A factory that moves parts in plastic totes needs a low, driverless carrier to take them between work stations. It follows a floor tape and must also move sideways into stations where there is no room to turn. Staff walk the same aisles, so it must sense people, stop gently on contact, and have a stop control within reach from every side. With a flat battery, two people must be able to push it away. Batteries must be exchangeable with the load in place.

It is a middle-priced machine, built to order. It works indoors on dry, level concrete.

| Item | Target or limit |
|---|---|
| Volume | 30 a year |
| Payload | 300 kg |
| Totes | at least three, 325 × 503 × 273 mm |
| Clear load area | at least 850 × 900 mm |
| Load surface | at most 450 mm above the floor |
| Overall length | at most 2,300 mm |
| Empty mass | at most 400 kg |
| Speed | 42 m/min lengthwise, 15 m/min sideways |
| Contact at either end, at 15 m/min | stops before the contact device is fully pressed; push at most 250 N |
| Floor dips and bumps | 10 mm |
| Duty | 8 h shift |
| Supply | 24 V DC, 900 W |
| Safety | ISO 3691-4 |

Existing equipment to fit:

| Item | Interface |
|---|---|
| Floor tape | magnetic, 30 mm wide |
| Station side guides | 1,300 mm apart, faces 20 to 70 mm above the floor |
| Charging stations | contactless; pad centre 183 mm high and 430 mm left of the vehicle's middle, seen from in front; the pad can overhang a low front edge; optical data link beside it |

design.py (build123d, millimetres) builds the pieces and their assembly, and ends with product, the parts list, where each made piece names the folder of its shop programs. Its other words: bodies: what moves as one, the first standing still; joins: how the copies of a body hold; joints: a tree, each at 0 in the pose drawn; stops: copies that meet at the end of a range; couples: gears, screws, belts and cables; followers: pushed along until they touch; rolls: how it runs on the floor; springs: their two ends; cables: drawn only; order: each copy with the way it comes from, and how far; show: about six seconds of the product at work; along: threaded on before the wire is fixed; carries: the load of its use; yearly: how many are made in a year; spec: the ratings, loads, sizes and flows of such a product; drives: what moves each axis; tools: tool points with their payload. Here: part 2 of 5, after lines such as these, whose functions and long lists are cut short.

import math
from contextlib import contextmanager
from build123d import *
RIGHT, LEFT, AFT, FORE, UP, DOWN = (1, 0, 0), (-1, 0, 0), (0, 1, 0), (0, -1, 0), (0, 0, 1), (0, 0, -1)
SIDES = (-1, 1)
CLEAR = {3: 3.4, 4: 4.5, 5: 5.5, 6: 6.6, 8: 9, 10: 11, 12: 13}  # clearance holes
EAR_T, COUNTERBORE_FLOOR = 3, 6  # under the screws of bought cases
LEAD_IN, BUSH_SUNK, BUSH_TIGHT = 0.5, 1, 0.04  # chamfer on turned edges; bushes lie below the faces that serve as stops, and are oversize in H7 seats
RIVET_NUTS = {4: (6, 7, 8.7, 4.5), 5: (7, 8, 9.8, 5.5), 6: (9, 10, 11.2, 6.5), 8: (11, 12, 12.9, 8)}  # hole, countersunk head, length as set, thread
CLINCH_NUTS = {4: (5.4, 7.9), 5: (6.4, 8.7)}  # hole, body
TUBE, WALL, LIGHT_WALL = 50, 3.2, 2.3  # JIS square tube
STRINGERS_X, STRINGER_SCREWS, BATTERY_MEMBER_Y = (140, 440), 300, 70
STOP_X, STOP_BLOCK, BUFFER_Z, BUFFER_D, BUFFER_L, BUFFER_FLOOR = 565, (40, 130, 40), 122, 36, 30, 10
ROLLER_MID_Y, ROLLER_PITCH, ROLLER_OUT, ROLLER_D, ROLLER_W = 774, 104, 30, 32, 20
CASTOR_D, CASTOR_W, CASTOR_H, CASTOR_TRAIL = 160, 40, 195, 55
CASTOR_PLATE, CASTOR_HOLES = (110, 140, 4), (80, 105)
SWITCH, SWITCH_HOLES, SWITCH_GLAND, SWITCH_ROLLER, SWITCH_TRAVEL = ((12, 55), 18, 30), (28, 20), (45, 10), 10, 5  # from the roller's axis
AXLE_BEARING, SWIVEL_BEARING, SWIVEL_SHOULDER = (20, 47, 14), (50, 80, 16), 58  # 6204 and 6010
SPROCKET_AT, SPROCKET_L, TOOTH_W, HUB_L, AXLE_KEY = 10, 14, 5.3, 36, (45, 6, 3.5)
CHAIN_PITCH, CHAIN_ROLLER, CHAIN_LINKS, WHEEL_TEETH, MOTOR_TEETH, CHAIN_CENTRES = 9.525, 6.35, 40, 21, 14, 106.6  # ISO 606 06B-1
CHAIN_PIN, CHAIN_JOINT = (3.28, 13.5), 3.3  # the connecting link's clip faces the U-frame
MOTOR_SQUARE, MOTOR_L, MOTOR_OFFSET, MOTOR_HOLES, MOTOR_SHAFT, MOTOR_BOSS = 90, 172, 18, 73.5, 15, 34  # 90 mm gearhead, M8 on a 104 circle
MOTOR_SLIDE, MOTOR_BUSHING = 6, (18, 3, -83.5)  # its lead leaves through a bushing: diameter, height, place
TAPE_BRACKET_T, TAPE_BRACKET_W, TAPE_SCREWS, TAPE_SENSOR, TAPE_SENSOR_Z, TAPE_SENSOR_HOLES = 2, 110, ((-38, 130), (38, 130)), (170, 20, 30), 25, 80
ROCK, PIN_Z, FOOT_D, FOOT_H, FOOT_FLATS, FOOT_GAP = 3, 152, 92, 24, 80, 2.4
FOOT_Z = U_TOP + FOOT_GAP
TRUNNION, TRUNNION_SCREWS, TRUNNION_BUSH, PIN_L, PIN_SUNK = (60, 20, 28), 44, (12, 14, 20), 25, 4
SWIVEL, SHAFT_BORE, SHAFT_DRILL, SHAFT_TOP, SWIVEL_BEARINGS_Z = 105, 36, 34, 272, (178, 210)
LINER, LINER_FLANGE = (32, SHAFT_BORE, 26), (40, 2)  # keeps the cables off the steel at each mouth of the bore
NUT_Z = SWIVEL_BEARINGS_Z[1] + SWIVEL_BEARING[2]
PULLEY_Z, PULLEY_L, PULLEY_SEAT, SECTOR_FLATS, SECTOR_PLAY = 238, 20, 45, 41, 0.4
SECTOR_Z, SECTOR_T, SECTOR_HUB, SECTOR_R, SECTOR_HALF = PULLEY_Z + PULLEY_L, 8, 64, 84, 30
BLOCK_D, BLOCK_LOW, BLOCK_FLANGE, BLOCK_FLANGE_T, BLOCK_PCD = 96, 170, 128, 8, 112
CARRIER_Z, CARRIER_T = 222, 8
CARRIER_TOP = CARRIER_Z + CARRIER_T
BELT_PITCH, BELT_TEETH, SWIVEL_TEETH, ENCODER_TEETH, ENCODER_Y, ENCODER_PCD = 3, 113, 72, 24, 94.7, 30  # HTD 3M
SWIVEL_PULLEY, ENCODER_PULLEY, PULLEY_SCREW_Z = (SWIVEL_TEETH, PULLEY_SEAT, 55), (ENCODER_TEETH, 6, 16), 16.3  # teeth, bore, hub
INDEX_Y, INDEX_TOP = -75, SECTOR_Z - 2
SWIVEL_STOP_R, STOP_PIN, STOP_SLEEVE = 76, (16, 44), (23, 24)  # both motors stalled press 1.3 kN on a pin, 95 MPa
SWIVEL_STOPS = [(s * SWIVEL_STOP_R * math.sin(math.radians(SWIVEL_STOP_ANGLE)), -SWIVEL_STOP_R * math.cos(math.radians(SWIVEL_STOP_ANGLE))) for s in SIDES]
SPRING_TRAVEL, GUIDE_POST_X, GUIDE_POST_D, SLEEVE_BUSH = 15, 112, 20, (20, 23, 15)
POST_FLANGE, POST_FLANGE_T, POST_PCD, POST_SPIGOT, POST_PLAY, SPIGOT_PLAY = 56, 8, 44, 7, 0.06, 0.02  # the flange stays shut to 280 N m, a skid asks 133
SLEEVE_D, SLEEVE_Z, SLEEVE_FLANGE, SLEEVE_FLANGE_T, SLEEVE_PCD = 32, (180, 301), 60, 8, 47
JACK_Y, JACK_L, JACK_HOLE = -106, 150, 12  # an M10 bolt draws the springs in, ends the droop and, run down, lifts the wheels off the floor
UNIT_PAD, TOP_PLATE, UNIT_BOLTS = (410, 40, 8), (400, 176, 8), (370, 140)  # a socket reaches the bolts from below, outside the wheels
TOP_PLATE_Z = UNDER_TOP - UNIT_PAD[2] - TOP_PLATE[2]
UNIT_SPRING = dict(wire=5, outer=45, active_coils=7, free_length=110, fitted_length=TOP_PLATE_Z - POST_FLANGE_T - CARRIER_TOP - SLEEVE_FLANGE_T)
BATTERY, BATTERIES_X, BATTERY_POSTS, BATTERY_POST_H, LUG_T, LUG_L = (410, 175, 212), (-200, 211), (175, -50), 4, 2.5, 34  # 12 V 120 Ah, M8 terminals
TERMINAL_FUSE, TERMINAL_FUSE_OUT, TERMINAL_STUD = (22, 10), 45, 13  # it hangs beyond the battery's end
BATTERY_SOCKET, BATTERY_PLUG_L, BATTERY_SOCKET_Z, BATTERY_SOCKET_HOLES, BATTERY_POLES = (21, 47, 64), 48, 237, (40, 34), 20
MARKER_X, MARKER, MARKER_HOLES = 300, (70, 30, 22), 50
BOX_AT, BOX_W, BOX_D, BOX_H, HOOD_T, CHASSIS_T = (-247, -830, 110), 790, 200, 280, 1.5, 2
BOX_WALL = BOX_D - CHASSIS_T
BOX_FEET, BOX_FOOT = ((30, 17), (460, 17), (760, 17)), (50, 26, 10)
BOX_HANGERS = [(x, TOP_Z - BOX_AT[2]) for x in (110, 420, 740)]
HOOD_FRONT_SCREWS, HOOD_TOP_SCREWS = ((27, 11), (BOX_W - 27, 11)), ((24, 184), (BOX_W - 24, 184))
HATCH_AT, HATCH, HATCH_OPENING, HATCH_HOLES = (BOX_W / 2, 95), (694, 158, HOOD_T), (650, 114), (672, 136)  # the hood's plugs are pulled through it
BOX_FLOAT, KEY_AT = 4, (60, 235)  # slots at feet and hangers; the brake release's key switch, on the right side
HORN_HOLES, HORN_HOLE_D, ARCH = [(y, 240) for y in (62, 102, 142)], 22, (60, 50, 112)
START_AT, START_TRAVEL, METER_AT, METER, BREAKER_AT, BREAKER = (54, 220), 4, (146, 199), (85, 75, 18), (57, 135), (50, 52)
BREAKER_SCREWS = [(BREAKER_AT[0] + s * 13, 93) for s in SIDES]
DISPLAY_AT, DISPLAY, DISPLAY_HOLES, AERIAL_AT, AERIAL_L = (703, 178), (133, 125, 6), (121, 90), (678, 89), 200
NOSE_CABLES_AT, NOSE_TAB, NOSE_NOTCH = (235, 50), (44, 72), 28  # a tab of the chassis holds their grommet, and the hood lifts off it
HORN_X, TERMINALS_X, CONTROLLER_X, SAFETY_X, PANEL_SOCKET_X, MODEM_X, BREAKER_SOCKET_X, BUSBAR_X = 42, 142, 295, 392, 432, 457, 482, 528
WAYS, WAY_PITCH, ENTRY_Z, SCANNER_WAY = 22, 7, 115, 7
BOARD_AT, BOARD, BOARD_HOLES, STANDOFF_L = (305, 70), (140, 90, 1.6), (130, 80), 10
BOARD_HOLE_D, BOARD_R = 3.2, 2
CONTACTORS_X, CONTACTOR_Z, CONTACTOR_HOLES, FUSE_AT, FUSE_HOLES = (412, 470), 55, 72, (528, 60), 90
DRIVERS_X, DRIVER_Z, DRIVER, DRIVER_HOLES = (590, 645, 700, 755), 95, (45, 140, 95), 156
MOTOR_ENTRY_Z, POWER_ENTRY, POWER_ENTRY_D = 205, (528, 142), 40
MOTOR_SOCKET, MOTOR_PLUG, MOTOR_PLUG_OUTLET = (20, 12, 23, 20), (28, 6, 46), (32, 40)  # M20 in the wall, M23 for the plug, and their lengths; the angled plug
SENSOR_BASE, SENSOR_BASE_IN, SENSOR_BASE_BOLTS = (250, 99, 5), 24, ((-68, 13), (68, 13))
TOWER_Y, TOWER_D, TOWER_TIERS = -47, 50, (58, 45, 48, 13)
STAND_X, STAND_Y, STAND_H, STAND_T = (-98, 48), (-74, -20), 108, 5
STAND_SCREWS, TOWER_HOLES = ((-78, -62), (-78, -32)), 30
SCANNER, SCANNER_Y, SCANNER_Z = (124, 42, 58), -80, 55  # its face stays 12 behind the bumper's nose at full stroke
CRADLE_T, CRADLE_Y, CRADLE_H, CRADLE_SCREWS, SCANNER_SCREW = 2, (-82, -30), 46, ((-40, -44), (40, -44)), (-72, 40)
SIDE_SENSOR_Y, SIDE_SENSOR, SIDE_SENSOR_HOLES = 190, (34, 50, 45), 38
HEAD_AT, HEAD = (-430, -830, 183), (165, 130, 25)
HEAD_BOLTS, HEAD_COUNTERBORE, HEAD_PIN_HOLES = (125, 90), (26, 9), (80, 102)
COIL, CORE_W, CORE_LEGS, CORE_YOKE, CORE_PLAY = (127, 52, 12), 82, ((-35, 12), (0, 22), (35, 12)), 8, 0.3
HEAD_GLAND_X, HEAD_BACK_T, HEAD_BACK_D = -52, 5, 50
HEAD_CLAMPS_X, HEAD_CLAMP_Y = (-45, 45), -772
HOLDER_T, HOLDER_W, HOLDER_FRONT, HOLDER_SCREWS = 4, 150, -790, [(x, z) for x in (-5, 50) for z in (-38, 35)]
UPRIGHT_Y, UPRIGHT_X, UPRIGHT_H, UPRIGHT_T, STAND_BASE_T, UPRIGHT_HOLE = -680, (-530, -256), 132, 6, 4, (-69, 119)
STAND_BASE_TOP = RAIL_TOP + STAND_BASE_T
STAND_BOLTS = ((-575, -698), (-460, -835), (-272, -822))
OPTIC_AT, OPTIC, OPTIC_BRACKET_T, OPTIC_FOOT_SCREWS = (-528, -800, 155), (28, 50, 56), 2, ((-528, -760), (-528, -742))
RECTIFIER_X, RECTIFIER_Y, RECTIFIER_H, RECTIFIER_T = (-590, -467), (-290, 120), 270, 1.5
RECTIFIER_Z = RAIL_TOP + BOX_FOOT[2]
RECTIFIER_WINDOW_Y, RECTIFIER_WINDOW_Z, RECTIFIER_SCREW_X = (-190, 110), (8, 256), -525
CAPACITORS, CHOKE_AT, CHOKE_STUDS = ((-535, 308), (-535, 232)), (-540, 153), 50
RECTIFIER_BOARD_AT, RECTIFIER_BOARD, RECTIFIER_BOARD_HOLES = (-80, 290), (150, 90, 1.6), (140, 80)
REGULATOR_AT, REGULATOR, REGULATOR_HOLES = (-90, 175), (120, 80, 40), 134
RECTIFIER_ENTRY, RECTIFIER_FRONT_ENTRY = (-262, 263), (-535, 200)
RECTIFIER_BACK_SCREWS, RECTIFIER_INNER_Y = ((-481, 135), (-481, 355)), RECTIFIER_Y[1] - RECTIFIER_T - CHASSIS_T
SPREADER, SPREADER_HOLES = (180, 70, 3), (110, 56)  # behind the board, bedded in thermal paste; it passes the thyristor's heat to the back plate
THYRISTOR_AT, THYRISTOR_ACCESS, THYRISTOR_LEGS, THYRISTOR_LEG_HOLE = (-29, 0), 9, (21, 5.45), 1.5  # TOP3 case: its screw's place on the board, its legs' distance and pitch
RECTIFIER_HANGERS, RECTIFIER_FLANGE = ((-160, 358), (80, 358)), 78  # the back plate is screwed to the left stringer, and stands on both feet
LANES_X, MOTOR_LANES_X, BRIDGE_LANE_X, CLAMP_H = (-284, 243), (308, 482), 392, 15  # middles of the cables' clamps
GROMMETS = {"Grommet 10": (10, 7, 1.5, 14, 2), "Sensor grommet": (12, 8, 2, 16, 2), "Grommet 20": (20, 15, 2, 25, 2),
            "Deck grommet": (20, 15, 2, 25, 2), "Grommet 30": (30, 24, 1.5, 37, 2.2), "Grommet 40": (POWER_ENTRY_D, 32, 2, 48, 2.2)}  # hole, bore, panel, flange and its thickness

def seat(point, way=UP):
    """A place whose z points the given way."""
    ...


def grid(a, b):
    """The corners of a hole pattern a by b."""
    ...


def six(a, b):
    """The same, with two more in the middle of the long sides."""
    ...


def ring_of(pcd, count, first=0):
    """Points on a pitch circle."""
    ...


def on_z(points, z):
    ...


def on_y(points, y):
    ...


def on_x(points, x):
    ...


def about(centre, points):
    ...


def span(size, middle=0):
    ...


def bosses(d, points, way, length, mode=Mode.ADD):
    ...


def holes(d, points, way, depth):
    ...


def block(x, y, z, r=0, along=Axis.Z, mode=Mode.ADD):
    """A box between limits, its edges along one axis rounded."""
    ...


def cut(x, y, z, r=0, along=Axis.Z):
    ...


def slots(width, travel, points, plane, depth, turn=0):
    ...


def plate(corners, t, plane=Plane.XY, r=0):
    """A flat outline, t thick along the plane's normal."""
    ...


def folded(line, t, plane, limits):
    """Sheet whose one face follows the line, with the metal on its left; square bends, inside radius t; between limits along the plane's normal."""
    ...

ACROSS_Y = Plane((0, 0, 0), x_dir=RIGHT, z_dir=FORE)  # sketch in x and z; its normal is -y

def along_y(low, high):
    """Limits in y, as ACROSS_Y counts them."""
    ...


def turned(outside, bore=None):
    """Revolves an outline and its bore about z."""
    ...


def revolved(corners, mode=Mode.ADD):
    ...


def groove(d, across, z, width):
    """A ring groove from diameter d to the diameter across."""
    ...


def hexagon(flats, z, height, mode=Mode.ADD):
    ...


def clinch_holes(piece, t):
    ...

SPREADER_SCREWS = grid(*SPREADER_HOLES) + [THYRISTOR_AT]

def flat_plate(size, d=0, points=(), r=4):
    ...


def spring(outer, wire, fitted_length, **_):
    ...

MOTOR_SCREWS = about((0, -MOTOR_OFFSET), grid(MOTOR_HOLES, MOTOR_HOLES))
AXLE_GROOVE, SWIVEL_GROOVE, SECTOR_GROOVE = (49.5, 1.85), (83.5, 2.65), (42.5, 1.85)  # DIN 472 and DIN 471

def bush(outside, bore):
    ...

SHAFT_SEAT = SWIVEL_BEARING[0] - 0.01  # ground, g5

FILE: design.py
SHAFT_OUTSIDE = (0, (FOOT_D, FOOT_H), *[(d, z - FOOT_Z) for d, z in ((SWIVEL_SHOULDER, SWIVEL_BEARINGS_Z[0]), (SHAFT_SEAT, NUT_Z), (SWIVEL_BEARING[0], PULLEY_Z), (PULLEY_SEAT - 0.02, SHAFT_TOP))])
SHAFT_INSIDE = (0, (SHAFT_BORE, LINER[2]), (SHAFT_DRILL, SHAFT_TOP - FOOT_Z - LINER[2]), (SHAFT_BORE, SHAFT_TOP - FOOT_Z))
SHAFT_RELIEF = (47.6, NUT_Z - FOOT_Z - 3, 4)  # behind the M50 x 1.5 thread
SECTOR_CLIP_Z = SECTOR_Z + SECTOR_T


def make_swivel_shaft():
    with BuildPart() as shaft:
        turned(SHAFT_OUTSIDE, SHAFT_INSIDE)
        groove(SHAFT_RELIEF[0], SWIVEL_BEARING[0] + 1, *SHAFT_RELIEF[1:])
        groove(SECTOR_GROOVE[0], PULLEY_SEAT + 1, SECTOR_CLIP_Z - FOOT_Z, SECTOR_GROOVE[1])
        for s in SIDES:
            cut(span(FOOT_D), (s * FOOT_FLATS / 2, s * FOOT_D), (0, FOOT_H))
            holes(TRUNNION_BUSH[0], [(0, s * FOOT_FLATS / 2, PIN_Z - FOOT_Z)], (0, -s, 0), PIN_SUNK)  # takes the pin's shoulder, and the shear off its neck
        with BuildSketch(Plane.XY.offset(SECTOR_Z - FOOT_Z)):
            Circle(PULLEY_SEAT)
            Rectangle(SECTOR_FLATS, SECTOR_FLATS, mode=Mode.SUBTRACT)
        extrude(amount=SHAFT_TOP - SECTOR_Z, mode=Mode.SUBTRACT)
        holes(10, [(0, -FOOT_FLATS / 2, PIN_Z - FOOT_Z)], AFT, FOOT_FLATS)
    return shaft.part


BLOCK_OUTSIDE = (BLOCK_LOW - CARRIER_Z, (BLOCK_D, -BLOCK_FLANGE_T), (BLOCK_FLANGE, 0), (BLOCK_D, CARRIER_T))
BLOCK_BORE = (BLOCK_LOW - CARRIER_Z, (SWIVEL_BEARING[1] - 0.03, NUT_Z - CARRIER_Z), (74, CARRIER_T))
BLOCK_GROOVE_AT = SWIVEL_BEARINGS_Z[0] - CARRIER_Z - SWIVEL_GROOVE[1]
BLOCK_SCREWS, SLEEVE_SCREWS, ENCODER_SCREWS = ring_of(BLOCK_PCD, 6, 30), ring_of(SLEEVE_PCD, 3, 60), about((0, ENCODER_Y), ring_of(ENCODER_PCD, 3, 90))
BEARING_GAP = SWIVEL_BEARINGS_Z[1] - SWIVEL_BEARINGS_Z[0] - SWIVEL_BEARING[2]
BEARING_SPACER = (0, (SWIVEL_SHOULDER, BEARING_GAP)), (0, (SWIVEL_BEARING[0] + 0.2, BEARING_GAP))
SLEEVE_OUTSIDE = (SLEEVE_Z[0] - CARRIER_TOP, (SLEEVE_D - 2, -CARRIER_T), (SLEEVE_D - SPIGOT_PLAY, 0), (SLEEVE_FLANGE, SLEEVE_FLANGE_T), (SLEEVE_D, SLEEVE_Z[1] - CARRIER_TOP))
SLEEVE_BORE = (SLEEVE_Z[0] - CARRIER_TOP, (SLEEVE_BUSH[1], SLEEVE_Z[1] - CARRIER_TOP))
POST_LOW = SLEEVE_Z[0] - SPRING_TRAVEL
GUIDE_POST_OUTSIDE = (POST_LOW - TOP_PLATE_Z, (GUIDE_POST_D - POST_PLAY, -POST_FLANGE_T), (POST_FLANGE, 0), (GUIDE_POST_D - SPIGOT_PLAY, POST_SPIGOT))
POSTS_AT, POST_SCREWS = [(s * GUIDE_POST_X, 0) for s in SIDES[::-1]], ring_of(POST_PCD, 4, 45)  # both pairs of seats are bored in one set-up each


def make_swivel_block():
    with BuildPart() as housing:
        turned(BLOCK_OUTSIDE, BLOCK_BORE)
        groove(SWIVEL_GROOVE[0], SWIVEL_BEARING[1] - 1, BLOCK_GROOVE_AT, SWIVEL_GROOVE[1])
        holes(6, on_z(BLOCK_SCREWS, 0), DOWN, BLOCK_FLANGE_T)
    return housing.part


def make_bearing_spacer():
    return bush(*BEARING_SPACER)


def make_carrier():
    x = GUIDE_POST_X + 36
    with BuildPart() as carrier:
        half = [(20, JACK_Y - 18), (62, -64), (x, -34), (x, 34), (66, 76), (24, ENCODER_Y + 26)]
        plate(half + [(-u, v) for u, v in half[::-1]], CARRIER_T, r=14)
        holes(BLOCK_D + 0.4, [(0, 0, 0)], UP, CARRIER_T)
        holes(CLEAR[6], on_z(BLOCK_SCREWS, 0), UP, CARRIER_T)
        for s in SIDES:
            holes(SLEEVE_D, [(s * GUIDE_POST_X, 0, 0)], UP, CARRIER_T)
            holes(CLEAR[5], [(s * (GUIDE_POST_X + u), v, 0) for u, v in SLEEVE_SCREWS], UP, CARRIER_T)
        holes(STOP_PIN[0] + 0.4, on_z(SWIVEL_STOPS, 0), UP, CARRIER_T)
        holes(12, [(0, INDEX_Y, 0)], UP, CARRIER_T)  # M12 x 1
        holes(CLEAR[10], [(0, JACK_Y, 0)], UP, CARRIER_T)
        holes(16, [(0, ENCODER_Y, 0)], UP, CARRIER_T)
        holes(3.8, on_z(ENCODER_SCREWS, 0), UP, CARRIER_T)  # play to tighten the belt
    return carrier.part


def make_stop_pin():
    with BuildPart() as pin:
        bosses(STOP_PIN[0], [(0, 0, 0)], UP, STOP_PIN[1])
    return pin.part


def make_sector():
    with BuildPart() as sector:
        with BuildSketch():
            with BuildLine():
                rim = CenterArc((0, 0), SECTOR_R, -90 - SECTOR_HALF, 2 * SECTOR_HALF)
                Polyline(rim @ 1, (0, 0), rim @ 0)
            make_face()
            Circle(SECTOR_HUB / 2)
            with BuildSketch(mode=Mode.SUBTRACT):
                Circle((PULLEY_SEAT + SECTOR_PLAY) / 2)
                Rectangle(SECTOR_FLATS + SECTOR_PLAY, SECTOR_FLATS + SECTOR_PLAY, mode=Mode.INTERSECT)
        extrude(amount=SECTOR_T)
    return sector.part


def make_guide_sleeve():
    with BuildPart() as sleeve:
        turned(SLEEVE_OUTSIDE, SLEEVE_BORE)
        holes(5, on_z(SLEEVE_SCREWS, 0), UP, SLEEVE_FLANGE_T)
    return sleeve.part


def make_guide_post():
    with BuildPart() as guide:
        turned(GUIDE_POST_OUTSIDE)
        holes(6, on_z(POST_SCREWS, 0), DOWN, POST_FLANGE_T)
    return guide.part


def make_suspension_spring():
    return spring(**UNIT_SPRING)


def make_top_plate():
    x, y, t = TOP_PLATE[0] / 2, TOP_PLATE[1] / 2, TOP_PLATE[2]
    half = [(30, JACK_Y - 20), (110, -y), (x, -y), (x, y)]
    with BuildPart() as top:
        plate(half + [(-u, v) for u, v in half[::-1]], t, r=12)
        holes(CLEAR[8], on_z(grid(*UNIT_BOLTS), 0), UP, t)
        holes(GUIDE_POST_D, on_z(POSTS_AT, 0), UP, t)
        holes(CLEAR[6], [p for at in POSTS_AT for p in on_z(about(at, POST_SCREWS), 0)], UP, t)
        holes(JACK_HOLE, [(0, JACK_Y, 0)], UP, t)
        cut(span(150), span(110), (0, t), 25)
    return top.part


# ---------------------------------------------------------------- control box

METER_SCREWS, DISPLAY_SCREWS = about(METER_AT, [(-32, -28), (32, -28)]), about(DISPLAY_AT, grid(*DISPLAY_HOLES))
BOARD_POSTS, STANDOFF_HOLE = about(BOARD_AT, six(*BOARD_HOLES)), 4.2
ENTRY_SLOT = (WAYS * WAY_PITCH + 6, 14)


def make_hood():
    t, bend = HOOD_T, 2 * HOOD_T
    with BuildPart() as hood:
        folded([(0, BOX_D), (0, 0), (BOX_W, 0), (BOX_W, BOX_D)], t, Plane.XY, (0, BOX_H - bend - 0.5))
        folded([(BOX_D, BOX_H), (0, BOX_H), (0, 0)], t, Plane.YZ, (bend + 0.5, BOX_W - bend - 0.5))
        block((0, BOX_W), (bend + 1, BOX_D), (BOX_H - t, BOX_H))  # the top laps over the sides
        for x in (0, BOX_W - t):
            block((x, x + t), (bend + 1, BOX_D), (BOX_H - 2 * bend, BOX_H - t - 0.4))
        holes(HORN_HOLE_D, on_x(HORN_HOLES, 0), RIGHT, t)
        slots(ARCH[1], 2 * ARCH[2] - ARCH[1], [(ARCH[0], 0)], Plane.YZ, t, 90)
        holes(22.3, on_y([START_AT], 0), AFT, t)  # IEC 60947 button hole
        holes(53, on_y([METER_AT], 0), AFT, t)
        cut(span(BREAKER[0] + 0.6, BREAKER_AT[0]), (0, t), span(BREAKER[1] + 0.6, BREAKER_AT[1]))
        cut(span(DISPLAY[0] - 24, DISPLAY_AT[0]), (0, t), span(DISPLAY[1] - 12, DISPLAY_AT[1]), 2, Axis.Y)
        holes(CLEAR[3], on_y(METER_SCREWS + DISPLAY_SCREWS, 0), AFT, t)
        holes(CLEAR[4], on_y([*BREAKER_SCREWS, *HOOD_FRONT_SCREWS], 0), AFT, t)
        holes(CLEAR[4], on_z(HOOD_TOP_SCREWS, BOX_H), DOWN, t)
        holes(CLEAR[12], on_y([AERIAL_AT], 0), AFT, t)
        slots(NOSE_NOTCH, 2 * NOSE_CABLES_AT[1], [(NOSE_CABLES_AT[0], 0)], ACROSS_Y.offset(-t), t, 90)
        holes(22.3, on_x([KEY_AT], BOX_W), LEFT, t)
        cut(span(HATCH_OPENING[0], HATCH_AT[0]), span(HATCH_OPENING[1], HATCH_AT[1]), (BOX_H - t, BOX_H), 10)
        clinch_holes("Hood", t)
    return hood.part


def make_hatch():
    return flat_plate(HATCH, CLEAR[4], six(*HATCH_HOLES))


def make_chassis():
    t, top = CHASSIS_T, BOX_H - HOOD_T
    with BuildPart() as chassis:
        folded([(HOOD_T, 22), (HOOD_T, 0), (BOX_D, 0), (BOX_D, top), (BOX_D - 28, top)], t, Plane.YZ, (4, BOX_W - 4))
        block(span(NOSE_TAB[0], NOSE_CABLES_AT[0]), (HOOD_T, HOOD_T + t), (20, NOSE_TAB[1]))
        holes(GROMMETS["Grommet 20"][0], on_y([NOSE_CABLES_AT], HOOD_T), AFT, t)
        holes(CLEAR[6], on_y(BOARD_POSTS[:1], HOOD_T), AFT, t)  # lets a driver through to the board's screw
        slots(CLEAR[6], BOX_FLOAT, BOX_FEET, Plane.XY, t, 90)
        slots(CLEAR[5], BOX_FLOAT, BOX_HANGERS, ACROSS_Y.offset(-BOX_D), t, 90)
        clinch_holes("Chassis", t)
        holes(STANDOFF_HOLE, on_y(BOARD_POSTS, BOX_WALL), AFT, t)
        holes(MOTOR_SOCKET[0] + 0.3, [(x, BOX_WALL, MOTOR_ENTRY_Z) for x in DRIVERS_X], AFT, t)
        holes(POWER_ENTRY_D, on_y([POWER_ENTRY], BOX_WALL), AFT, t)
        slots(ENTRY_SLOT[1], ENTRY_SLOT[0] - 4, [(TERMINALS_X, ENTRY_Z)], ACROSS_Y.offset(-BOX_D), t)
        slots(8, 70, [(x, y) for x in span(110, sum(DRIVERS_X) / 4) for y in range(110, 181, 14)], Plane.XY, t)  # air for the drivers
    return chassis.part


def make_box_foot():
    return flat_plate(BOX_FOOT, CLEAR[6], [(0, 0)], 3)


def board(size, pattern):
    return flat_plate(size, BOARD_HOLE_D, six(*pattern), BOARD_R)


def make_interface_board():
    return board(BOARD, BOARD_HOLES)


THYRISTOR_PINS = [(THYRISTOR_LEGS[0], k * THYRISTOR_LEGS[1]) for k in (-1, 0, 1)]


def make_rectifier_board():
    with BuildPart() as bare:
        add(board(RECTIFIER_BOARD, RECTIFIER_BOARD_HOLES))
        holes(THYRISTOR_ACCESS, on_z([THYRISTOR_AT], 0), UP, RECTIFIER_BOARD[2])
        holes(THYRISTOR_LEG_HOLE, on_z(about(THYRISTOR_AT, THYRISTOR_PINS), 0), UP, RECTIFIER_BOARD[2])
    return bare.part


def make_heat_spreader():
    return flat_plate(SPREADER, CLEAR[4], SPREADER_SCREWS)


# ---------------------------------------------------------------- tower stand and sensor cradle

def make_sensor_base():
    w, depth, t = SENSOR_BASE
    with BuildPart() as base:
        block(span(w), (SENSOR_BASE_IN - depth, SENSOR_BASE_IN), (0, t), 5)
        holes(CLEAR[6], on_z(SENSOR_BASE_BOLTS, 0), UP, t)
        holes(CLEAR[5], on_z(STAND_SCREWS, 0), UP, t)
        holes(5, on_z(CRADLE_SCREWS, 0), UP, t)
    return base.part


def make_tower_stand():
    (left, right), low = STAND_X, SENSOR_BASE[2]
    with BuildPart() as stand:
        folded([(right, STAND_H), (left, STAND_H), (left, low), (left + 30, low)], STAND_T, ACROSS_Y, along_y(*STAND_Y))
        holes(5, on_z(STAND_SCREWS, low), UP, STAND_T)
        holes(CLEAR[4], [(x, TOWER_Y, STAND_H) for x in span(TOWER_HOLES)], DOWN, STAND_T)
        holes(14, [(0, TOWER_Y, STAND_H)], DOWN, STAND_T)
    return stand.part


def make_sensor_cradle():
    x, low = SCANNER[0] / 2 + CRADLE_T, SENSOR_BASE[2]
    with BuildPart() as cradle:
        folded([(-x, low + CRADLE_H), (-x, low), (x, low), (x, low + CRADLE_H)], CRADLE_T, ACROSS_Y, along_y(*CRADLE_Y))
        holes(CLEAR[5], on_z(CRADLE_SCREWS, low), UP, CRADLE_T)
        holes(CLEAR[4], on_x([SCANNER_SCREW], -x), RIGHT, 2 * x)
    return cradle.part


# ---------------------------------------------------------------- charging head and rectifier

CORE_H = CORE_LEGS[2][0] * 2 + CORE_LEGS[2][1]
HEAD_R, CORE_R, HEAD_CABLE_HOLE, HEAD_PIN_D = 4, 3.5, 13, 7


def make_head_body():
    """Its face is at z = 0, its back below."""
    w, h, t = HEAD
    with BuildPart() as body:
        block(span(w), span(h), (-t, 0), HEAD_R)
        slots(COIL[1] + CORE_PLAY, COIL[0] - COIL[1], [(0, 0)], Plane.XY.offset(-COIL[2]), COIL[2])
        cut(span(CORE_W + CORE_PLAY), span(CORE_H + CORE_PLAY), (-t, CORE_YOKE - t), CORE_R)
        for y, leg in CORE_LEGS:
            cut(span(CORE_W + CORE_PLAY), span(leg + CORE_PLAY, y), (-t, 0), CORE_R)
        holes(CLEAR[8], on_z(grid(*HEAD_BOLTS), 0), DOWN, t)
        holes(HEAD_COUNTERBORE[0], on_z(grid(*HEAD_BOLTS), 0), DOWN, HEAD_COUNTERBORE[1])
        holes(HEAD_PIN_D, on_z(grid(*HEAD_PIN_HOLES), 0), DOWN, t)
        holes(HEAD_CABLE_HOLE, [(HEAD_GLAND_X, 0, 0)], DOWN, t)
    return body.part


HEAD_BACK_Y = HEAD_AT[1] + HEAD[2]


def make_head_back():
    w, h, _ = HEAD
    with BuildPart() as back:
        folded([(HEAD_BACK_D, h / 2), (0, h / 2), (0, -h / 2), (HEAD_BACK_D, -h / 2)], HEAD_BACK_T, Plane.YZ, span(w))
        holes(CLEAR[8], on_y(grid(*HEAD_BOLTS), 0), AFT, HEAD_BACK_T)
        holes(20, [(HEAD_GLAND_X, 0, 0)], AFT, HEAD_BACK_T)  # M20 x 1.5
        holes(CLEAR[8], [(x, HEAD_CLAMP_Y - HEAD_BACK_Y, h / 2) for x in HEAD_CLAMPS_X], DOWN, h)
    return back.part


def make_head_holder():
    """The head slides in its slots to set the air gap; the upright's face is at y = 0."""
    h, front = HEAD[1] / 2 + HOLDER_T, HOLDER_FRONT - UPRIGHT_Y
    with BuildPart() as holder:
        folded([(front, -h), (0, -h), (0, h), (front, h)], HOLDER_T, Plane.YZ, span(HOLDER_W))
        slots(CLEAR[8], 12, [(x, HEAD_CLAMP_Y - UPRIGHT_Y) for x in HEAD_CLAMPS_X], Plane.XY.offset(-h), 2 * h, 90)
        holes(CLEAR[6], on_y(HOLDER_SCREWS, 0), FORE, HOLDER_T)
        slots(56, 40, [(HEAD_GLAND_X - 22, 0)], ACROSS_Y, HOLDER_T)
    return holder.part


def make_stand_base():
    """x and y count from the head's face."""
    corners = [(-543, -846), (-250, -846), (-250, -660), (-597, -660), (-597, -712), (-543, -712)]
    local = lambda points: [(x - HEAD_AT[0], y - HEAD_AT[1]) for x, y in points]
    with BuildPart() as base:
        plate(local(corners), STAND_BASE_T, r=4)
        holes(CLEAR[6], on_z(local(STAND_BOLTS), 0), UP, STAND_BASE_T)
        holes(4, on_z(local(OPTIC_FOOT_SCREWS), 0), UP, STAND_BASE_T)
        cut((60, 156), (22, 120), (0, STAND_BASE_T), 10)  # over the bumper's switch
    return base.part


def make_stand_upright():
    """x counts from the head's middle."""
    x, z = [u - HEAD_AT[0] for u in UPRIGHT_X], HEAD_AT[2] - STAND_BASE_TOP
    with BuildPart() as upright:
        block(x, (0, UPRIGHT_T), (0, UPRIGHT_H))
        holes(CLEAR[6], on_y(about((0, z), HOLDER_SCREWS), 0), AFT, UPRIGHT_T)
        holes(48, [(HEAD_GLAND_X - 8, 0, z)], AFT, UPRIGHT_T)
        holes(CLEAR[8], on_y([UPRIGHT_HOLE], 0), AFT, UPRIGHT_T)
    return upright.part


def gusset(length, flat, low):
    with BuildPart() as web:
        plate([(0, 0), (length, 0), (length, low), (flat, UPRIGHT_H), (0, UPRIGHT_H)], UPRIGHT_T)
    return web.part


def make_side_gusset():
    return gusset(65, 8, 76)


def make_front_gusset():
    return gusset(115, 40, 62)


OPTIC_SCREWS_Z = span(36, OPTIC_AT[2] - STAND_BASE_TOP)


def make_optic_bracket():
    """The optical link's back is at y = 0."""
    back = OPTIC_AT[1] + OPTIC[1] / 2
    with BuildPart() as bracket:
        folded([(0, OPTIC_SCREWS_Z[1] + 8), (0, 0), (42, 0)], OPTIC_BRACKET_T, Plane.YZ, span(OPTIC[0] - 4))
        holes(CLEAR[3], [(0, 0, z) for z in OPTIC_SCREWS_Z], AFT, OPTIC_BRACKET_T)
        holes(CLEAR[4], [(0, y - back, 0) for _, y in OPTIC_FOOT_SCREWS], UP, OPTIC_BRACKET_T)
    return bracket.part


RECTIFIER_D = RECTIFIER_X[1] - RECTIFIER_X[0]
RECTIFIER_POSTS = about(RECTIFIER_BOARD_AT, six(*RECTIFIER_BOARD_HOLES))
CHOKE_SCREWS = [(x, CHOKE_AT[1]) for x in span(CHOKE_STUDS, CHOKE_AT[0])]


def make_rectifier_box():
    """Its outer face is at x = 0, its floor at z = 0."""
    t, bend, (front, rear), h, d = RECTIFIER_T, 2 * RECTIFIER_T, RECTIFIER_Y, RECTIFIER_H, RECTIFIER_D
    local = lambda points: [(x - RECTIFIER_X[0], z - RECTIFIER_Z) for x, z in points]
    with BuildPart() as box:
        folded([(d, rear), (0, rear), (0, front), (d, front)], t, Plane.XY, (bend + 0.5, h - bend - 0.5))
        folded([(d, h), (0, h), (0, 0), (d, 0)], t, ACROSS_Y, along_y(front + bend + 0.5, rear - bend - 0.5))
        for z in (0, h - t):
            block((bend + 1, d), (front + t + 0.4, rear - t - 0.4), (z, z + t))
        for y in (front, rear - t):
            block((bend + 1, d), (y, y + t), (0, h))
        cut((0, t), RECTIFIER_WINDOW_Y, RECTIFIER_WINDOW_Z, 4, Axis.X)
        holes(10, [(0, RECTIFIER_ENTRY[0], RECTIFIER_ENTRY[1] - RECTIFIER_Z)], RIGHT, t)
        holes(CLEAR[5], [(RECTIFIER_SCREW_X - RECTIFIER_X[0], s * BATTERY_MEMBER_Y, 0) for s in SIDES], UP, t)
        holes(8, [(RECTIFIER_SCREW_X - RECTIFIER_X[0], s * BATTERY_MEMBER_Y, h) for s in SIDES], DOWN, t)  # for the driver
        holes(CLEAR[8], on_y(local(CAPACITORS), rear), FORE, t)
        holes(CLEAR[5], on_y(local(CHOKE_SCREWS), rear), FORE, t)
        holes(30, on_y(local([RECTIFIER_FRONT_ENTRY]), front), AFT, t)
        holes(CLEAR[4], on_y(local(RECTIFIER_BACK_SCREWS), front), AFT, rear - front)
    return box.part


def make_rectifier_back():
    """The mounting plate that closes the box; in the frame's coordinates."""
    t, x, front, rear = CHASSIS_T, RECTIFIER_X[1], RECTIFIER_Y[0] + RECTIFIER_T, RECTIFIER_Y[1] - RECTIFIER_T
    floor, top = RECTIFIER_Z + RECTIFIER_T, RECTIFIER_Z + RECTIFIER_H - 2
    with BuildPart() as back:
        folded([(x - 24, front), (x + t, front), (x + t, rear), (RECTIFIER_X[0] + 6, rear)], t, Plane.XY, (floor + 2 * t + 0.5, top))
        folded([(x - RECTIFIER_FLANGE, floor), (x + t, floor), (x + t, top)], t, ACROSS_Y, along_y(front + 2 * t + 0.5, rear - 2 * t - 0.5))
        holes(CLEAR[5], [(RECTIFIER_SCREW_X, s * BATTERY_MEMBER_Y, floor) for s in SIDES], UP, t)
        slots(CLEAR[5], BOX_FLOAT, RECTIFIER_HANGERS, Plane.YZ.offset(x), t, 90)
        holes(STANDOFF_HOLE, on_x(RECTIFIER_POSTS, x), RIGHT, t)
        clinch_holes("Rectifier back", t)
        holes(CLEAR[8], on_y(CAPACITORS, rear), FORE, t)
        holes(CLEAR[5], on_y(CHOKE_SCREWS, rear), FORE, t)
        slots(6, 60, [(y, z) for y in (-230, 55) for z in range(260, 350, 14)], Plane.YZ.offset(x), t)
    return back.part


# ---------------------------------------------------------------- standard parts

ORIGIN = [(0, 0, 0)]
SOCKET_HEADS = {3: (5.5, 2.5), 4: (7, 3), 5: (8.5, 4), 6: (10, 5), 8: (13, 6), 10: (16, 8)}  # head, key
BUTTON_HEADS = {3: (5.7, 1.65, 2), 4: (7.6, 2.2, 2.5), 5: (9.5, 2.75, 3)}  # head, height, key
HEXAGONS = {3: (5.5, 2, 2.4), 4: (7, 2.8, 3.2), 5: (8, 3.5, 4.7), 6: (10, 4, 5.2), 8: (13, 5.3, 6.8), 10: (16, 6.4, 8.4), 12: (18, 7.5, 10.8)}  # flats, head, nut


def chamfered_hexagon(flats, height, z=0):
    with BuildPart() as head:
        hexagon(flats, z, height)
        revolved([(0, z), (flats, z), (flats, z + height - 0.35 * flats), (0.48 * flats, z + height), (0, z + height)], Mode.INTERSECT)
    return head.part


def make_screw(standard, d, length):
    tip = 0.12 * min(d, 5)
    with BuildPart() as screw:
        revolved([(0, -length), (d / 2 - tip, -length), (d / 2, tip - length), (d / 2, 0), (0, 0)])
        if standard == "ISO4762":
            head, key = SOCKET_HEADS[d]
            revolved([(0, 0), (head / 2, 0), (head / 2, 0.9 * d), (0.45 * head, d), (0, d)])
            hexagon(key, 0.45 * d, d, Mode.SUBTRACT)
        elif standard == "ISO7380":
            head, height, key = BUTTON_HEADS[d]
            revolved([(0, 0), (head / 2, 0), (head / 2, 0.15 * height), (0.42 * head, 0.55 * height), (0.7 * key, height), (0, height)])
            hexagon(key, 0.4 * height, height, Mode.SUBTRACT)
        elif standard == "ISO10642":
            revolved([(0, 0), (1.12 * d, 0), (d / 2, -0.62 * d), (0, -0.62 * d)])
            hexagon(2 * d / 3, -0.4 * d, d, Mode.SUBTRACT)
        elif standard == "ISO4017":
            add(chamfered_hexagon(*HEXAGONS[d][:2]))
        elif standard == "DIN6921":
            add(chamfered_hexagon(HEXAGONS[d][0], d))
            revolved([(0, 0), (d + 1, 0), (d + 1, 1.2), (0.8 * d, 2.3), (0, 2.3)])
        else:
            hexagon(d / 2, -d / 2, d, Mode.SUBTRACT)
    return screw.part

def make_nut(d, height=None, nylon=0):
    flats, _, usual = HEXAGONS[d]
    with BuildPart() as nut:
        add(chamfered_hexagon(flats, height or usual))
        if nylon:
            revolved([(0, usual), (0.47 * flats, usual), (0.4 * flats, usual + nylon), (0, usual + nylon)])
        holes(d, ORIGIN, UP, 2 * d)
    return nut.part


def make_ring(bore, outside, height):
    with BuildPart() as ring:
        bosses(outside, ORIGIN, UP, height)
        holes(bore, ORIGIN, UP, height)
    return ring.part


def make_rivet_nut(d):
    """As set, flush at z = 0. The collar that folds out behind the wall is left off"""
    hole, head, length, threaded = RIVET_NUTS[d]
    neck = (hole + d) / 2 - 0.3
    with BuildPart() as nut:
        revolved([(neck / 2, 0), (head / 2, 0), (hole / 2, (hole - head) / 2), (hole / 2, -length), (d / 2, -length), (d / 2, threaded - length), (neck / 2, threaded - length)])
    return nut.part


def make_clinch_nut(d):
    hole, body = CLINCH_NUTS[d]
    with BuildPart() as nut:
        revolved([(d / 2, -0.9), (hole / 2, -0.9), (hole / 2, 0), (body / 2, 0), (body / 2, 2), (d / 2, 2)])
    return nut.part


def make_bush(bore, outside, length):
    tight, running = outside + BUSH_TIGHT, bore + 0.02
    return bush((0, (tight, length)), (0, (running, length))) if outside - bore > 2 else make_ring(running, tight, length)


def make_bearing_ring(size, outer):
    bore, outside, width = size
    middle = bore + 0.32 * (outside - bore)
    return bush((0, (outside if outer else middle, width)), (0, (middle + 0.6 if outer else bore, width)))


def make_lock_nut(d, face, outside, height):
    """DIN 981."""
    with BuildPart() as nut:
        revolved([(d / 2, 0), (face / 2, 0), (outside / 2, 2), (outside / 2, height), (d / 2, height)])
        with PolarLocations(outside / 2, 4):
            Box(4, 5, 2 * height, mode=Mode.SUBTRACT)
    return nut.part


def make_liner():
    """The shaft's end is at z = 0, the shaft below."""
    (bore, outside, length), (flange, t) = LINER, LINER_FLANGE
    with BuildPart() as liner:
        turned((t - length, (outside + BUSH_TIGHT, 0), (flange, t)), (t - length, (bore, t)))
    return liner.part


def make_circlip(groove_d, t, width, inside):
    r, way = groove_d / 2, -1 if inside else 1
    with BuildPart() as clip:
        with BuildSketch():
            Circle(max(r, r + way * width))
            Circle(min(r, r + way * width), mode=Mode.SUBTRACT)
            with Locations(*[(s * 6, -r - way * 0.85 * width) for s in SIDES]):
                Circle(2.4)
                Circle(1, mode=Mode.SUBTRACT)
            Rectangle(6, 2 * groove_d, align=(Align.CENTER, Align.MAX), mode=Mode.SUBTRACT)
            if not inside:
                Circle(r, mode=Mode.SUBTRACT)
        extrude(amount=t)
    return clip.part


def make_axle_key():
    with BuildPart() as key:
        with BuildSketch(Plane.YZ):
            SlotOverall(AXLE_KEY[0], AXLE_KEY[1], rotation=90)
        extrude(amount=AXLE_KEY[1])
    return key.part


def make_trunnion_pin():
    with BuildPart() as pin:
        turned((-16, (10, -3), (7.9, 0), (11.98, PIN_L), (18, PIN_L + 8)))
        hexagon(6, PIN_L + 3, 5, Mode.SUBTRACT)
    return pin.part


def make_grommet(hole, bore, panel, flange, t):
    """The panel's face is at z = 0, the panel below."""
    with BuildPart() as grommet:
        with BuildSketch(Plane.XZ) as section:
            half = [(bore / 2, t), (flange / 2, t), (flange / 2, 0), (hole / 2, 0)]
            Polygon(*half, *[(r, -panel - z) for r, z in half[::-1]], align=None)
            fillet(section.vertices().group_by(Axis.X)[-1], 0.4 * t)
            fillet(section.vertices().group_by(Axis.X)[0], 0.2 * t)
        revolve(section.sketch, Axis.Z)
    return grommet.part


def make_cable_tie(r):
    with BuildPart() as tie:
        block(span(TUBE + 2.6), span(TUBE + 2.6), span(7.6), r + 1.3)
        block((-TUBE / 2 - 7, -TUBE / 2), (8, 18), span(11), 1)
        cut(span(TUBE), span(TUBE), span(12), r)
    return tie.part


def make_cable_clamp(width):
    with BuildPart() as clamp:
        block(span(width), span(16), (-CLAMP_H, 0), 1, Axis.Y)
        cut(span(width - 3), span(16), (1.3 - CLAMP_H, -1.3))
    return clamp.part


def make_tie_mount():
    with BuildPart() as mount:
        block(span(20), span(20), (0, 2), 2)
        block(span(5), span(13), (2, 13), 2, Axis.X)
        holes(8, [(-3, 0, 7)], RIGHT, 6)
    return mount.part


# ---------------------------------------------------------------- bought running gear

def make_castor_plate():
    w, length, t = CASTOR_PLATE
    with BuildPart() as top:
        block(span(w), span(length), (-t, 0), 10)
        holes(CLEAR[10], on_z(grid(*CASTOR_HOLES), 0), DOWN, t)
        revolved([(0, -t), (31, -t), (39.5, -10.5), (7, -10.5), (7, -22.2), (10.5, -22.2), (7, -26), (0, -26)])  # race and king pin
    return top.part


CASTOR_AXLE, CASTOR_HUB = (0, CASTOR_TRAIL, CASTOR_D / 2 - CASTOR_H), 59


def make_castor_fork():
    with BuildPart() as fork:
        block(span(CASTOR_HUB + 8), span(400), (-CASTOR_H, -18), 10, Axis.Y)
        cut(span(CASTOR_HUB), span(400), (-CASTOR_H - 20, -22), 6, Axis.Y)
        with BuildSketch(Plane.YZ) as side:
            Polygon((-43, -18), (-43, -32), (CASTOR_TRAIL - 10, CASTOR_AXLE[2] - 17), (CASTOR_TRAIL + 22, CASTOR_AXLE[2] - 17), (43, -18), align=None)
            fillet(side.vertices().group_by(Axis.Y)[0], 12)
        extrude(amount=CASTOR_HUB, both=True, mode=Mode.INTERSECT)
        revolved([(0, -18), (43, -18), (39.5, -11), (0, -11)])
        holes(14.2, ORIGIN, DOWN, 30)
        bosses(12, [(-CASTOR_HUB / 2 - 4, *CASTOR_AXLE[1:])], RIGHT, CASTOR_HUB + 8)
        with Locations(*[seat((s * (CASTOR_HUB / 2 + 4), *CASTOR_AXLE[1:]), (s, 0, 0)) for s in SIDES]):
            add(chamfered_hexagon(18, 8))
    return fork.part


def make_castor_wheel():
    half = [(6.1, CASTOR_HUB / 2 - 0.2), (13, CASTOR_HUB / 2 - 0.2), (13, 8), (53, 8), (53, 19), (61, 19), (61, CASTOR_W / 2), (CASTOR_D / 2, CASTOR_W / 2)]
    with BuildPart() as wheel:
        revolved(half + [(r, -z) for r, z in half[::-1]])
        fillet(wheel.edges().filter_by(GeomType.CIRCLE).group_by(SortBy.RADIUS)[-1], 6)
    return wheel.part


def make_roller_stud():
    with BuildPart() as stud:
        turned((-ROLLER_W - 4, (21, -ROLLER_W - 2.2), (14, -1.8), (21, 0), (12, 20)))
        hexagon(6, -ROLLER_W - 4, 5, Mode.SUBTRACT)
    return stud.part


def make_roller():
    return bush((-ROLLER_W - 2, (ROLLER_D, -2)), (-ROLLER_W - 2, (14.1, -2)))


def make_nut_cap():
    with BuildPart() as cap:
        revolved([(0, 2), (13.5, 2), (13.5, 15), (11, 21), (6, 24), (0, 24)])
        hexagon(HEXAGONS[12][0], 0, 12, Mode.SUBTRACT)
        holes(13, ORIGIN, UP, 18)
    return cap.part


def make_buffer():
    with BuildPart() as buffer:
        bosses(BUFFER_D, ORIGIN, UP, BUFFER_L)
        fillet(buffer.edges().sort_by(Axis.Z)[-1], 3)
        holes(CLEAR[8], ORIGIN, UP, BUFFER_L)
        holes(14, [(0, 0, BUFFER_FLOOR)], UP, BUFFER_L)
    return buffer.part


def make_gear_motor():
    """Gearhead, brushless motor and brake, below the gearhead's face; the output shaft is on z."""
    y = span(MOTOR_SQUARE, -MOTOR_OFFSET)
    with BuildPart() as motor:
        block(span(MOTOR_SQUARE), y, (-62, 0), 4)
        block(span(MOTOR_SQUARE - 3), span(MOTOR_SQUARE - 3, -MOTOR_OFFSET), (-127, -62), 14)
        for x in range(-24, 25, 8):
            block(span(3, x), (y[1] - 3, y[1]), (-122, -67))  # cooling ribs
        bosses(80, [(0, -MOTOR_OFFSET, -127)], DOWN, MOTOR_L - 127)
        chamfer(motor.edges().group_by(Axis.Z)[0], 3)
        bosses(MOTOR_BOSS, ORIGIN, UP, 4)
        bosses(MOTOR_BUSHING[0], [(0, y[0] + 2, MOTOR_BUSHING[2])], FORE, 2 + MOTOR_BUSHING[1])
        holes(MOTOR_SHAFT + 0.1, [(0, 0, 4)], DOWN, 30)
        holes(8, on_z(MOTOR_SCREWS, 0), DOWN, 18)
    return motor.part


def make_motor_shaft():
    with BuildPart() as shaft:
        turned((-25.8, (MOTOR_SHAFT, 32)))
        block((5, MOTOR_SHAFT / 2 + 2), span(5), (10, 31))  # its key
    return shaft.part


def pitch_radius(teeth):
    return CHAIN_PITCH / 2 / math.sin(math.pi / teeth)


def make_sprocket(teeth, bore, hub, key, key_top):
    """The hub's end is at z = 0; a tooth gap and the keyway point along x."""
    p, tips = pitch_radius(teeth), pitch_radius(teeth) + 2
    root, low = tips - 4.5, SPROCKET_L - TOOTH_W
    with BuildPart() as sprocket:
        revolved([(bore / 2, 0), (hub / 2, 0), (hub / 2, low), (root, low), (tips, low + 1.2), (tips, SPROCKET_L - 1.2), (root, SPROCKET_L), (bore / 2, SPROCKET_L)])
        with BuildSketch(Plane.XY.offset(low)):
            with PolarLocations(p, teeth):
                Circle(0.51 * CHAIN_ROLLER)
                Polygon((-1.2, -3), (2.6, -4.6), (2.6, 4.6), (-1.2, 3), align=None)
        extrude(amount=TOOTH_W, mode=Mode.SUBTRACT)
        cut((0, key_top), span(key), (0, SPROCKET_L))
        if teeth == MOTOR_TEETH:
            holes(4, [(0, 0, low / 2)], RIGHT, hub)
    return sprocket.part


CHAIN_SLOPE = math.asin((pitch_radius(WHEEL_TEETH) - pitch_radius(MOTOR_TEETH)) / CHAIN_CENTRES)
CHAIN_RUN = CHAIN_CENTRES * math.cos(CHAIN_SLOPE) / CHAIN_PITCH  # in pitches
WHEEL_PHASE = 90 - math.degrees(CHAIN_SLOPE)  # where a roller lies on each sprocket, from the line of centres
MOTOR_PHASE = WHEEL_PHASE - (math.ceil(CHAIN_RUN) - CHAIN_RUN) * 360 / MOTOR_TEETH


def chain_pins():
    r1, r2, a, wrap = pitch_radius(WHEEL_TEETH), pitch_radius(MOTOR_TEETH), CHAIN_SLOPE, MOTOR_TEETH * (0.5 - CHAIN_SLOPE / math.pi)
    for s in range(CHAIN_LINKS):
        if s < CHAIN_RUN:
            yield Vector(r1 * math.sin(a), r1 * math.cos(a)) + Vector(math.cos(a), -math.sin(a)) * s * CHAIN_PITCH
        elif s < CHAIN_RUN + wrap:
            yield Vector(CHAIN_CENTRES, 0) + Vector(0, r2).rotate(Axis.Z, -math.degrees(a) - (s - CHAIN_RUN) * 360 / MOTOR_TEETH)
        elif s < 2 * CHAIN_RUN + wrap:
            yield Vector(CHAIN_CENTRES + r2 * math.sin(a), -r2 * math.cos(a)) - Vector(math.cos(a), math.sin(a)) * (s - CHAIN_RUN - wrap) * CHAIN_PITCH
        else:
            yield Vector(0, r1).rotate(Axis.Z, (CHAIN_LINKS - s) * 360 / WHEEL_TEETH - math.degrees(a))


def make_chain():
    pins = list(chain_pins())
    links = [Location((p + q) / 2, (0, 0, math.degrees(math.atan2(q.Y - p.Y, q.X - p.X)))) for p, q in zip(pins, pins[1:] + pins[:1])]
    with BuildPart() as chain:
        for first, z, t in ((0, 2.86, 1.4), (1, 4.26, 1.1)):  # inner and outer plates
            with BuildSketch(Plane.XY.offset(z), Plane.XY.offset(-z - t)):
                with Locations(*links[first::2]):
                    SlotCenterToCenter(CHAIN_PITCH, 8.2 - 0.2 * first)
            extrude(amount=t)
        bosses(CHAIN_ROLLER, [(p.X, p.Y, -2.86) for p in pins], UP, 5.72)
        bosses(CHAIN_PIN[0], [(p.X, p.Y, -CHAIN_PIN[1] / 2) for p in pins], UP, CHAIN_PIN[1])
        with BuildSketch(Plane.XY.offset(-CHAIN_PIN[1] / 2)):  # the room that the connecting link's pins and clip may take
            with Locations(links[1]):
                SlotCenterToCenter(CHAIN_PITCH, 6)
        extrude(amount=-CHAIN_JOINT)
    return chain.part


def belt_radius(teeth):
    return teeth * BELT_PITCH / (2 * math.pi)


def make_pulley(teeth, bore, hub):
    r = belt_radius(teeth) - 0.38
    with BuildPart() as pulley:
        revolved([(bore / 2, 0), (r + 2, 0), (r + 2, 1.2), (r, 1.2), (r, 11.5), (r + 2, 11.5), (r + 2, 12.7), (hub / 2, 12.7), (hub / 2, PULLEY_L), (bore / 2, PULLEY_L)])
        with BuildSketch(Plane.XY.offset(1.2)):
            with PolarLocations(r, teeth):
                Polygon((0.3, 1.1), (-1.28, 0.6), (-1.28, -0.6), (0.3, -1.1), align=None)
        extrude(amount=10.3, mode=Mode.SUBTRACT)
        holes(4, [(0, 0, PULLEY_SCREW_Z)], RIGHT, hub)
    return pulley.part


def make_belt():
    """Its teeth are left off"""
    slope = math.asin((belt_radius(SWIVEL_TEETH) - belt_radius(ENCODER_TEETH)) / ENCODER_Y)
    with BuildPart() as belt:
        with BuildSketch():
            for offset, mode in ((0.8, Mode.ADD), (-0.37, Mode.SUBTRACT)):
                r1, r2 = belt_radius(SWIVEL_TEETH) + offset, belt_radius(ENCODER_TEETH) + offset
                a, b = (r1 * math.cos(slope), r1 * math.sin(slope)), (r2 * math.cos(slope), ENCODER_Y + r2 * math.sin(slope))
                with BuildLine():
                    Line(a, b)
                    ThreePointArc(b, (0, ENCODER_Y + r2), (-b[0], b[1]))
                    Line((-b[0], b[1]), (-a[0], a[1]))
                    ThreePointArc((-a[0], a[1]), (0, -r1), a)
                make_face(mode=mode)
        extrude(amount=9)
    return belt.part


def make_stop_sleeve():
    return make_ring(STOP_PIN[0] + 0.05, *STOP_SLEEVE)


# ---------------------------------------------------------------- bought sensors and electrics

def make_encoder():
    with BuildPart() as encoder:
        turned((-34, (38, 0), (14, 3)))
        holes(6.1, [(0, 0, 3)], DOWN, 18)
        holes(3, on_z(ring_of(ENCODER_PCD, 3, 90), 0), DOWN, 8)
        bosses(9, [(0, 17, -25)], AFT, 9)
    return encoder.part


def make_encoder_shaft():
    with BuildPart() as shaft:
        turned((-14.8, (6, SECTOR_Z - CARRIER_Z)))
    return shaft.part


INDEX_L = 50


def make_index_switch():
    with BuildPart() as switch:
        turned((-INDEX_L, (9, -42), (12, 0)))
    return switch.part


def make_tape_sensor():
    w, d, h = TAPE_SENSOR
    with BuildPart() as sensor:
        block(span(w), (0, d), (0, h), 2, Axis.X)
        holes(CLEAR[4], [(x, 0, h / 2) for x in span(TAPE_SENSOR_HOLES)], AFT, d)
        bosses(10, [(0, d - 6, h)], UP, 10)
    return sensor.part


def potted_sensor(size, pitch, plug, way):
    """A block with two fixing holes along x and a plug."""
    with BuildPart() as sensor:
        block(span(size[0]), span(size[1]), (0, size[2]), 3)
        holes(CLEAR[4], [(x, 0, 0) for x in span(pitch)], UP, size[2])
        bosses(12, [plug], way, 14)
    return sensor.part


def make_marker_sensor():
    return potted_sensor(MARKER, MARKER_HOLES, (MARKER[0] / 2, 0, MARKER[2] / 2), RIGHT)


def make_side_sensor():
    """It looks along +y."""
    d, length, h = SIDE_SENSOR
    with BuildPart() as sensor:
        add(potted_sensor((length, d, h), SIDE_SENSOR_HOLES, (0, 0, h), UP))
        bosses(28, [(0, d / 2 - 6, 20)], UP, 18)  # its window, which looks along the whole flank
    return sensor.part


def make_scanner():
    w, d, h = SCANNER
    with BuildPart() as scanner:
        block(span(w), span(d), span(h), 3, Axis.Y)
        cut(span(w - 10), (-d / 2, -d / 2 + 1), span(h - 10), 2, Axis.Y)  # window
        block((-30, 30), (-12, 12), (h / 2, h / 2 + 5), 3)  # lamp cover
        bosses(12, [(-40, d / 2, 8)], AFT, 10)
        for s in SIDES:
            holes(4, [(s * w / 2, SCANNER_SCREW[0] - SCANNER_Y, SCANNER_SCREW[1] - SCANNER_Z)], (-s, 0, 0), 12)
    return scanner.part


def make_tower_tier(tier):
    """Body, amber lens, red lens or cap."""
    z, h = sum(TOWER_TIERS[:tier]), TOWER_TIERS[tier]
    with BuildPart() as part:
        turned((z, (TOWER_D, z + h)))
        if tier == 0:
            holes(4, [(x, 0, 0) for x in span(TOWER_HOLES)], UP, 12)
        elif tier == 3:
            fillet(part.edges().filter_by(GeomType.CIRCLE).group_by(Axis.Z)[-1], 0.6)
        else:
            for rib in range(6, h - 4, 6):
                groove(TOWER_D - 1, TOWER_D + 1, z + rib, 1)
    return part.part


def make_switch():
    """Its roller rests on the y axis, and is pushed along x."""
    x, t, w = SWITCH
    with BuildPart() as switch:
        block(x, span(t), span(w), 2, Axis.Y)
        bosses(10, [(SWITCH_GLAND[0], 0, -w / 2)], DOWN, SWITCH_GLAND[1])
        holes(CLEAR[4], [(SWITCH_HOLES[0], -t / 2, z) for z in span(SWITCH_HOLES[1])], AFT, t)
        holes(8.1, [(x[0], 0, 0)], RIGHT, 10)
    return switch.part


def make_switch_plunger():
    with BuildPart() as plunger:
        bosses(SWITCH_ROLLER, [(0, -2, 0)], AFT, 4)
        bosses(8, [(1, 0, 0)], RIGHT, SWITCH[0][0] + 3)
    return plunger.part


def make_battery():
    length, w, h = BATTERY
    with BuildPart() as battery:
        block(span(length - 4), span(w - 4), (0, h - 30), 8)
        block(span(length), span(w), (h - 30, h), 8)
        for s in SIDES:
            bosses(20, [(s * BATTERY_POSTS[0], BATTERY_POSTS[1], h)], UP, BATTERY_POST_H)
            holes(8, [(s * BATTERY_POSTS[0], BATTERY_POSTS[1], h + BATTERY_POST_H)], DOWN, 16)
            cut((s * length / 2, s * (length / 2 - 8)), span(80), (h - 24, h - 8))  # grips
    return battery.part


def make_terminal_fuse():
    """A bar that is bolted to the post; the fuse lies on it, round an insulated stud."""
    w, h = TERMINAL_FUSE
    with BuildPart() as fuse:
        block((-w / 2, TERMINAL_FUSE_OUT), span(w), (0, LUG_T), 2)
        block(span(w, TERMINAL_FUSE_OUT), span(w), (0, LUG_T + h), 2)
        bosses(8, [(TERMINAL_FUSE_OUT, 0, LUG_T + h)], UP, TERMINAL_STUD)
        holes(8.4, ORIGIN, UP, LUG_T)
    return fuse.part


def keyed_nose(mode):
    """What a plug sinks into its socket, below z = 0; the cut corner lets it in one way only."""
    with BuildSketch() as section:
        Polygon((-8, -14), (8, -14), (8, 9), (3, 14), (-8, 14), align=None)
    extrude(section.sketch, -12, mode=mode)


def make_plug(size):
    with BuildPart() as plug:
        block(span(size[0]), span(size[1]), (0, size[2]), 3)
        keyed_nose(Mode.ADD)
    return plug.part


def make_battery_socket():
    t, w, length = BATTERY_SOCKET
    with BuildPart() as socket:
        block(span(t), span(w), (-length, 0), 3)
        keyed_nose(Mode.SUBTRACT)
        holes(CLEAR[4], [(-t / 2, y, -BATTERY_SOCKET_HOLES[0]) for y in span(BATTERY_SOCKET_HOLES[1])], RIGHT, t)
    return socket.part


def make_lug():
    """Its insulating boot is left off"""
    with BuildPart() as lug:
        bosses(18, ORIGIN, UP, LUG_T)
        block((0, 20), span(12), (0, LUG_T))
        bosses(10, [(LUG_L, 0, 2 * LUG_T)], LEFT, 18)
        holes(8.4, ORIGIN, UP, LUG_T)
    return lug.part


def make_core():
    with BuildPart() as core:
        block(span(CORE_W), span(CORE_H), (-HEAD[2], CORE_YOKE - HEAD[2]), CORE_R)
        for y, leg in CORE_LEGS:
            block(span(CORE_W), span(leg, y), (-HEAD[2], -0.5), CORE_R)
    return core.part


def make_coil():
    with BuildPart() as coil:
        with BuildSketch():
            SlotOverall(*COIL[:2])
            RectangleRounded(CORE_W + CORE_PLAY, CORE_LEGS[1][1] + CORE_PLAY, CORE_R, mode=Mode.SUBTRACT)
        extrude(amount=-COIL[2])
    return coil.part


HEAD_GLAND_L = 78


def make_head_gland():
    with BuildPart() as gland:
        turned((-HEAD_BACK_T, (20, 0), (24, 30), (29, HEAD_GLAND_L)), (-HEAD_BACK_T, (13, HEAD_GLAND_L)))
        add(chamfered_hexagon(27, 8))
        holes(13, ORIGIN, UP, 8)
    return gland.part


def make_optic():
    w, d, h = OPTIC
    with BuildPart() as optic:
        block(span(w), span(d), span(h), 2)
        cut(span(w - 8), (-d / 2, -d / 2 + 0.6), span(h - 14), 2, Axis.Y)
        holes(3, [(0, d / 2, z) for z in span(OPTIC_SCREWS_Z[1] - OPTIC_SCREWS_Z[0])], FORE, 8)
        bosses(10, [(0, 10, h / 2)], UP, 8)
    return optic.part


def make_capacitor():
    with BuildPart() as capacitor:
        turned((-14, (8, 0), (40, 62)))
        bosses(6, [(x, 0, 62) for x in span(18)], UP, 6)
    return capacitor.part


def make_choke():
    with BuildPart() as choke:
        block(span(70), span(72), (0, 3), 3)
        block(span(70), span(64), (3, 34), 1)
        block(span(44), span(40), (34, 56), 8, Axis.Y)  # winding
        bosses(5, [(x, 0, 0) for x in span(CHOKE_STUDS)], DOWN, 11)
    return choke.part


def wall_device(size, ears, fins=0):
    """A case on z = 0 with a fixing ear at each end of y, and two rows of terminals on its face."""
    w, length, h = size
    with BuildPart() as device:
        block(span(w), span(length), (0, h), 2)
        block(span(min(w, 24)), span(ears + 12), (0, EAR_T), 3)
        holes(CLEAR[4], [(0, y, 0) for y in span(ears)], UP, EAR_T)
        block(span(w - 10), (length / 2 - 24, length / 2 - 8), (h, h + 8), 1)
        block(span(w - 10), (8 - length / 2, 24 - length / 2), (h, h + 8), 1)
        for k in range(fins):
            cut((w / 2 - 9, w / 2), span(length), (8 + 10 * k, 14 + 10 * k))
    return device.part


CONTACTOR, FUSE = (48, 56, 62), (30, 74, 30)


def make_driver():
    return wall_device(DRIVER, DRIVER_HOLES, 8)


def make_contactor():
    return wall_device(CONTACTOR, CONTACTOR_HOLES)


def make_fuse():
    return wall_device(FUSE, FUSE_HOLES)


def make_regulator():
    return wall_device((REGULATOR[1], REGULATOR[0], REGULATOR[2]), REGULATOR_HOLES, 3)


THYRISTOR_TAB, THYRISTOR_CASE, THYRISTOR_LEG = (-4.5, 15.3, 1.5), ((4, 16), 4.5), (1.2, 0.6, 2.8, 8)  # from its hole; the legs' width, thickness, and heights at root and tip
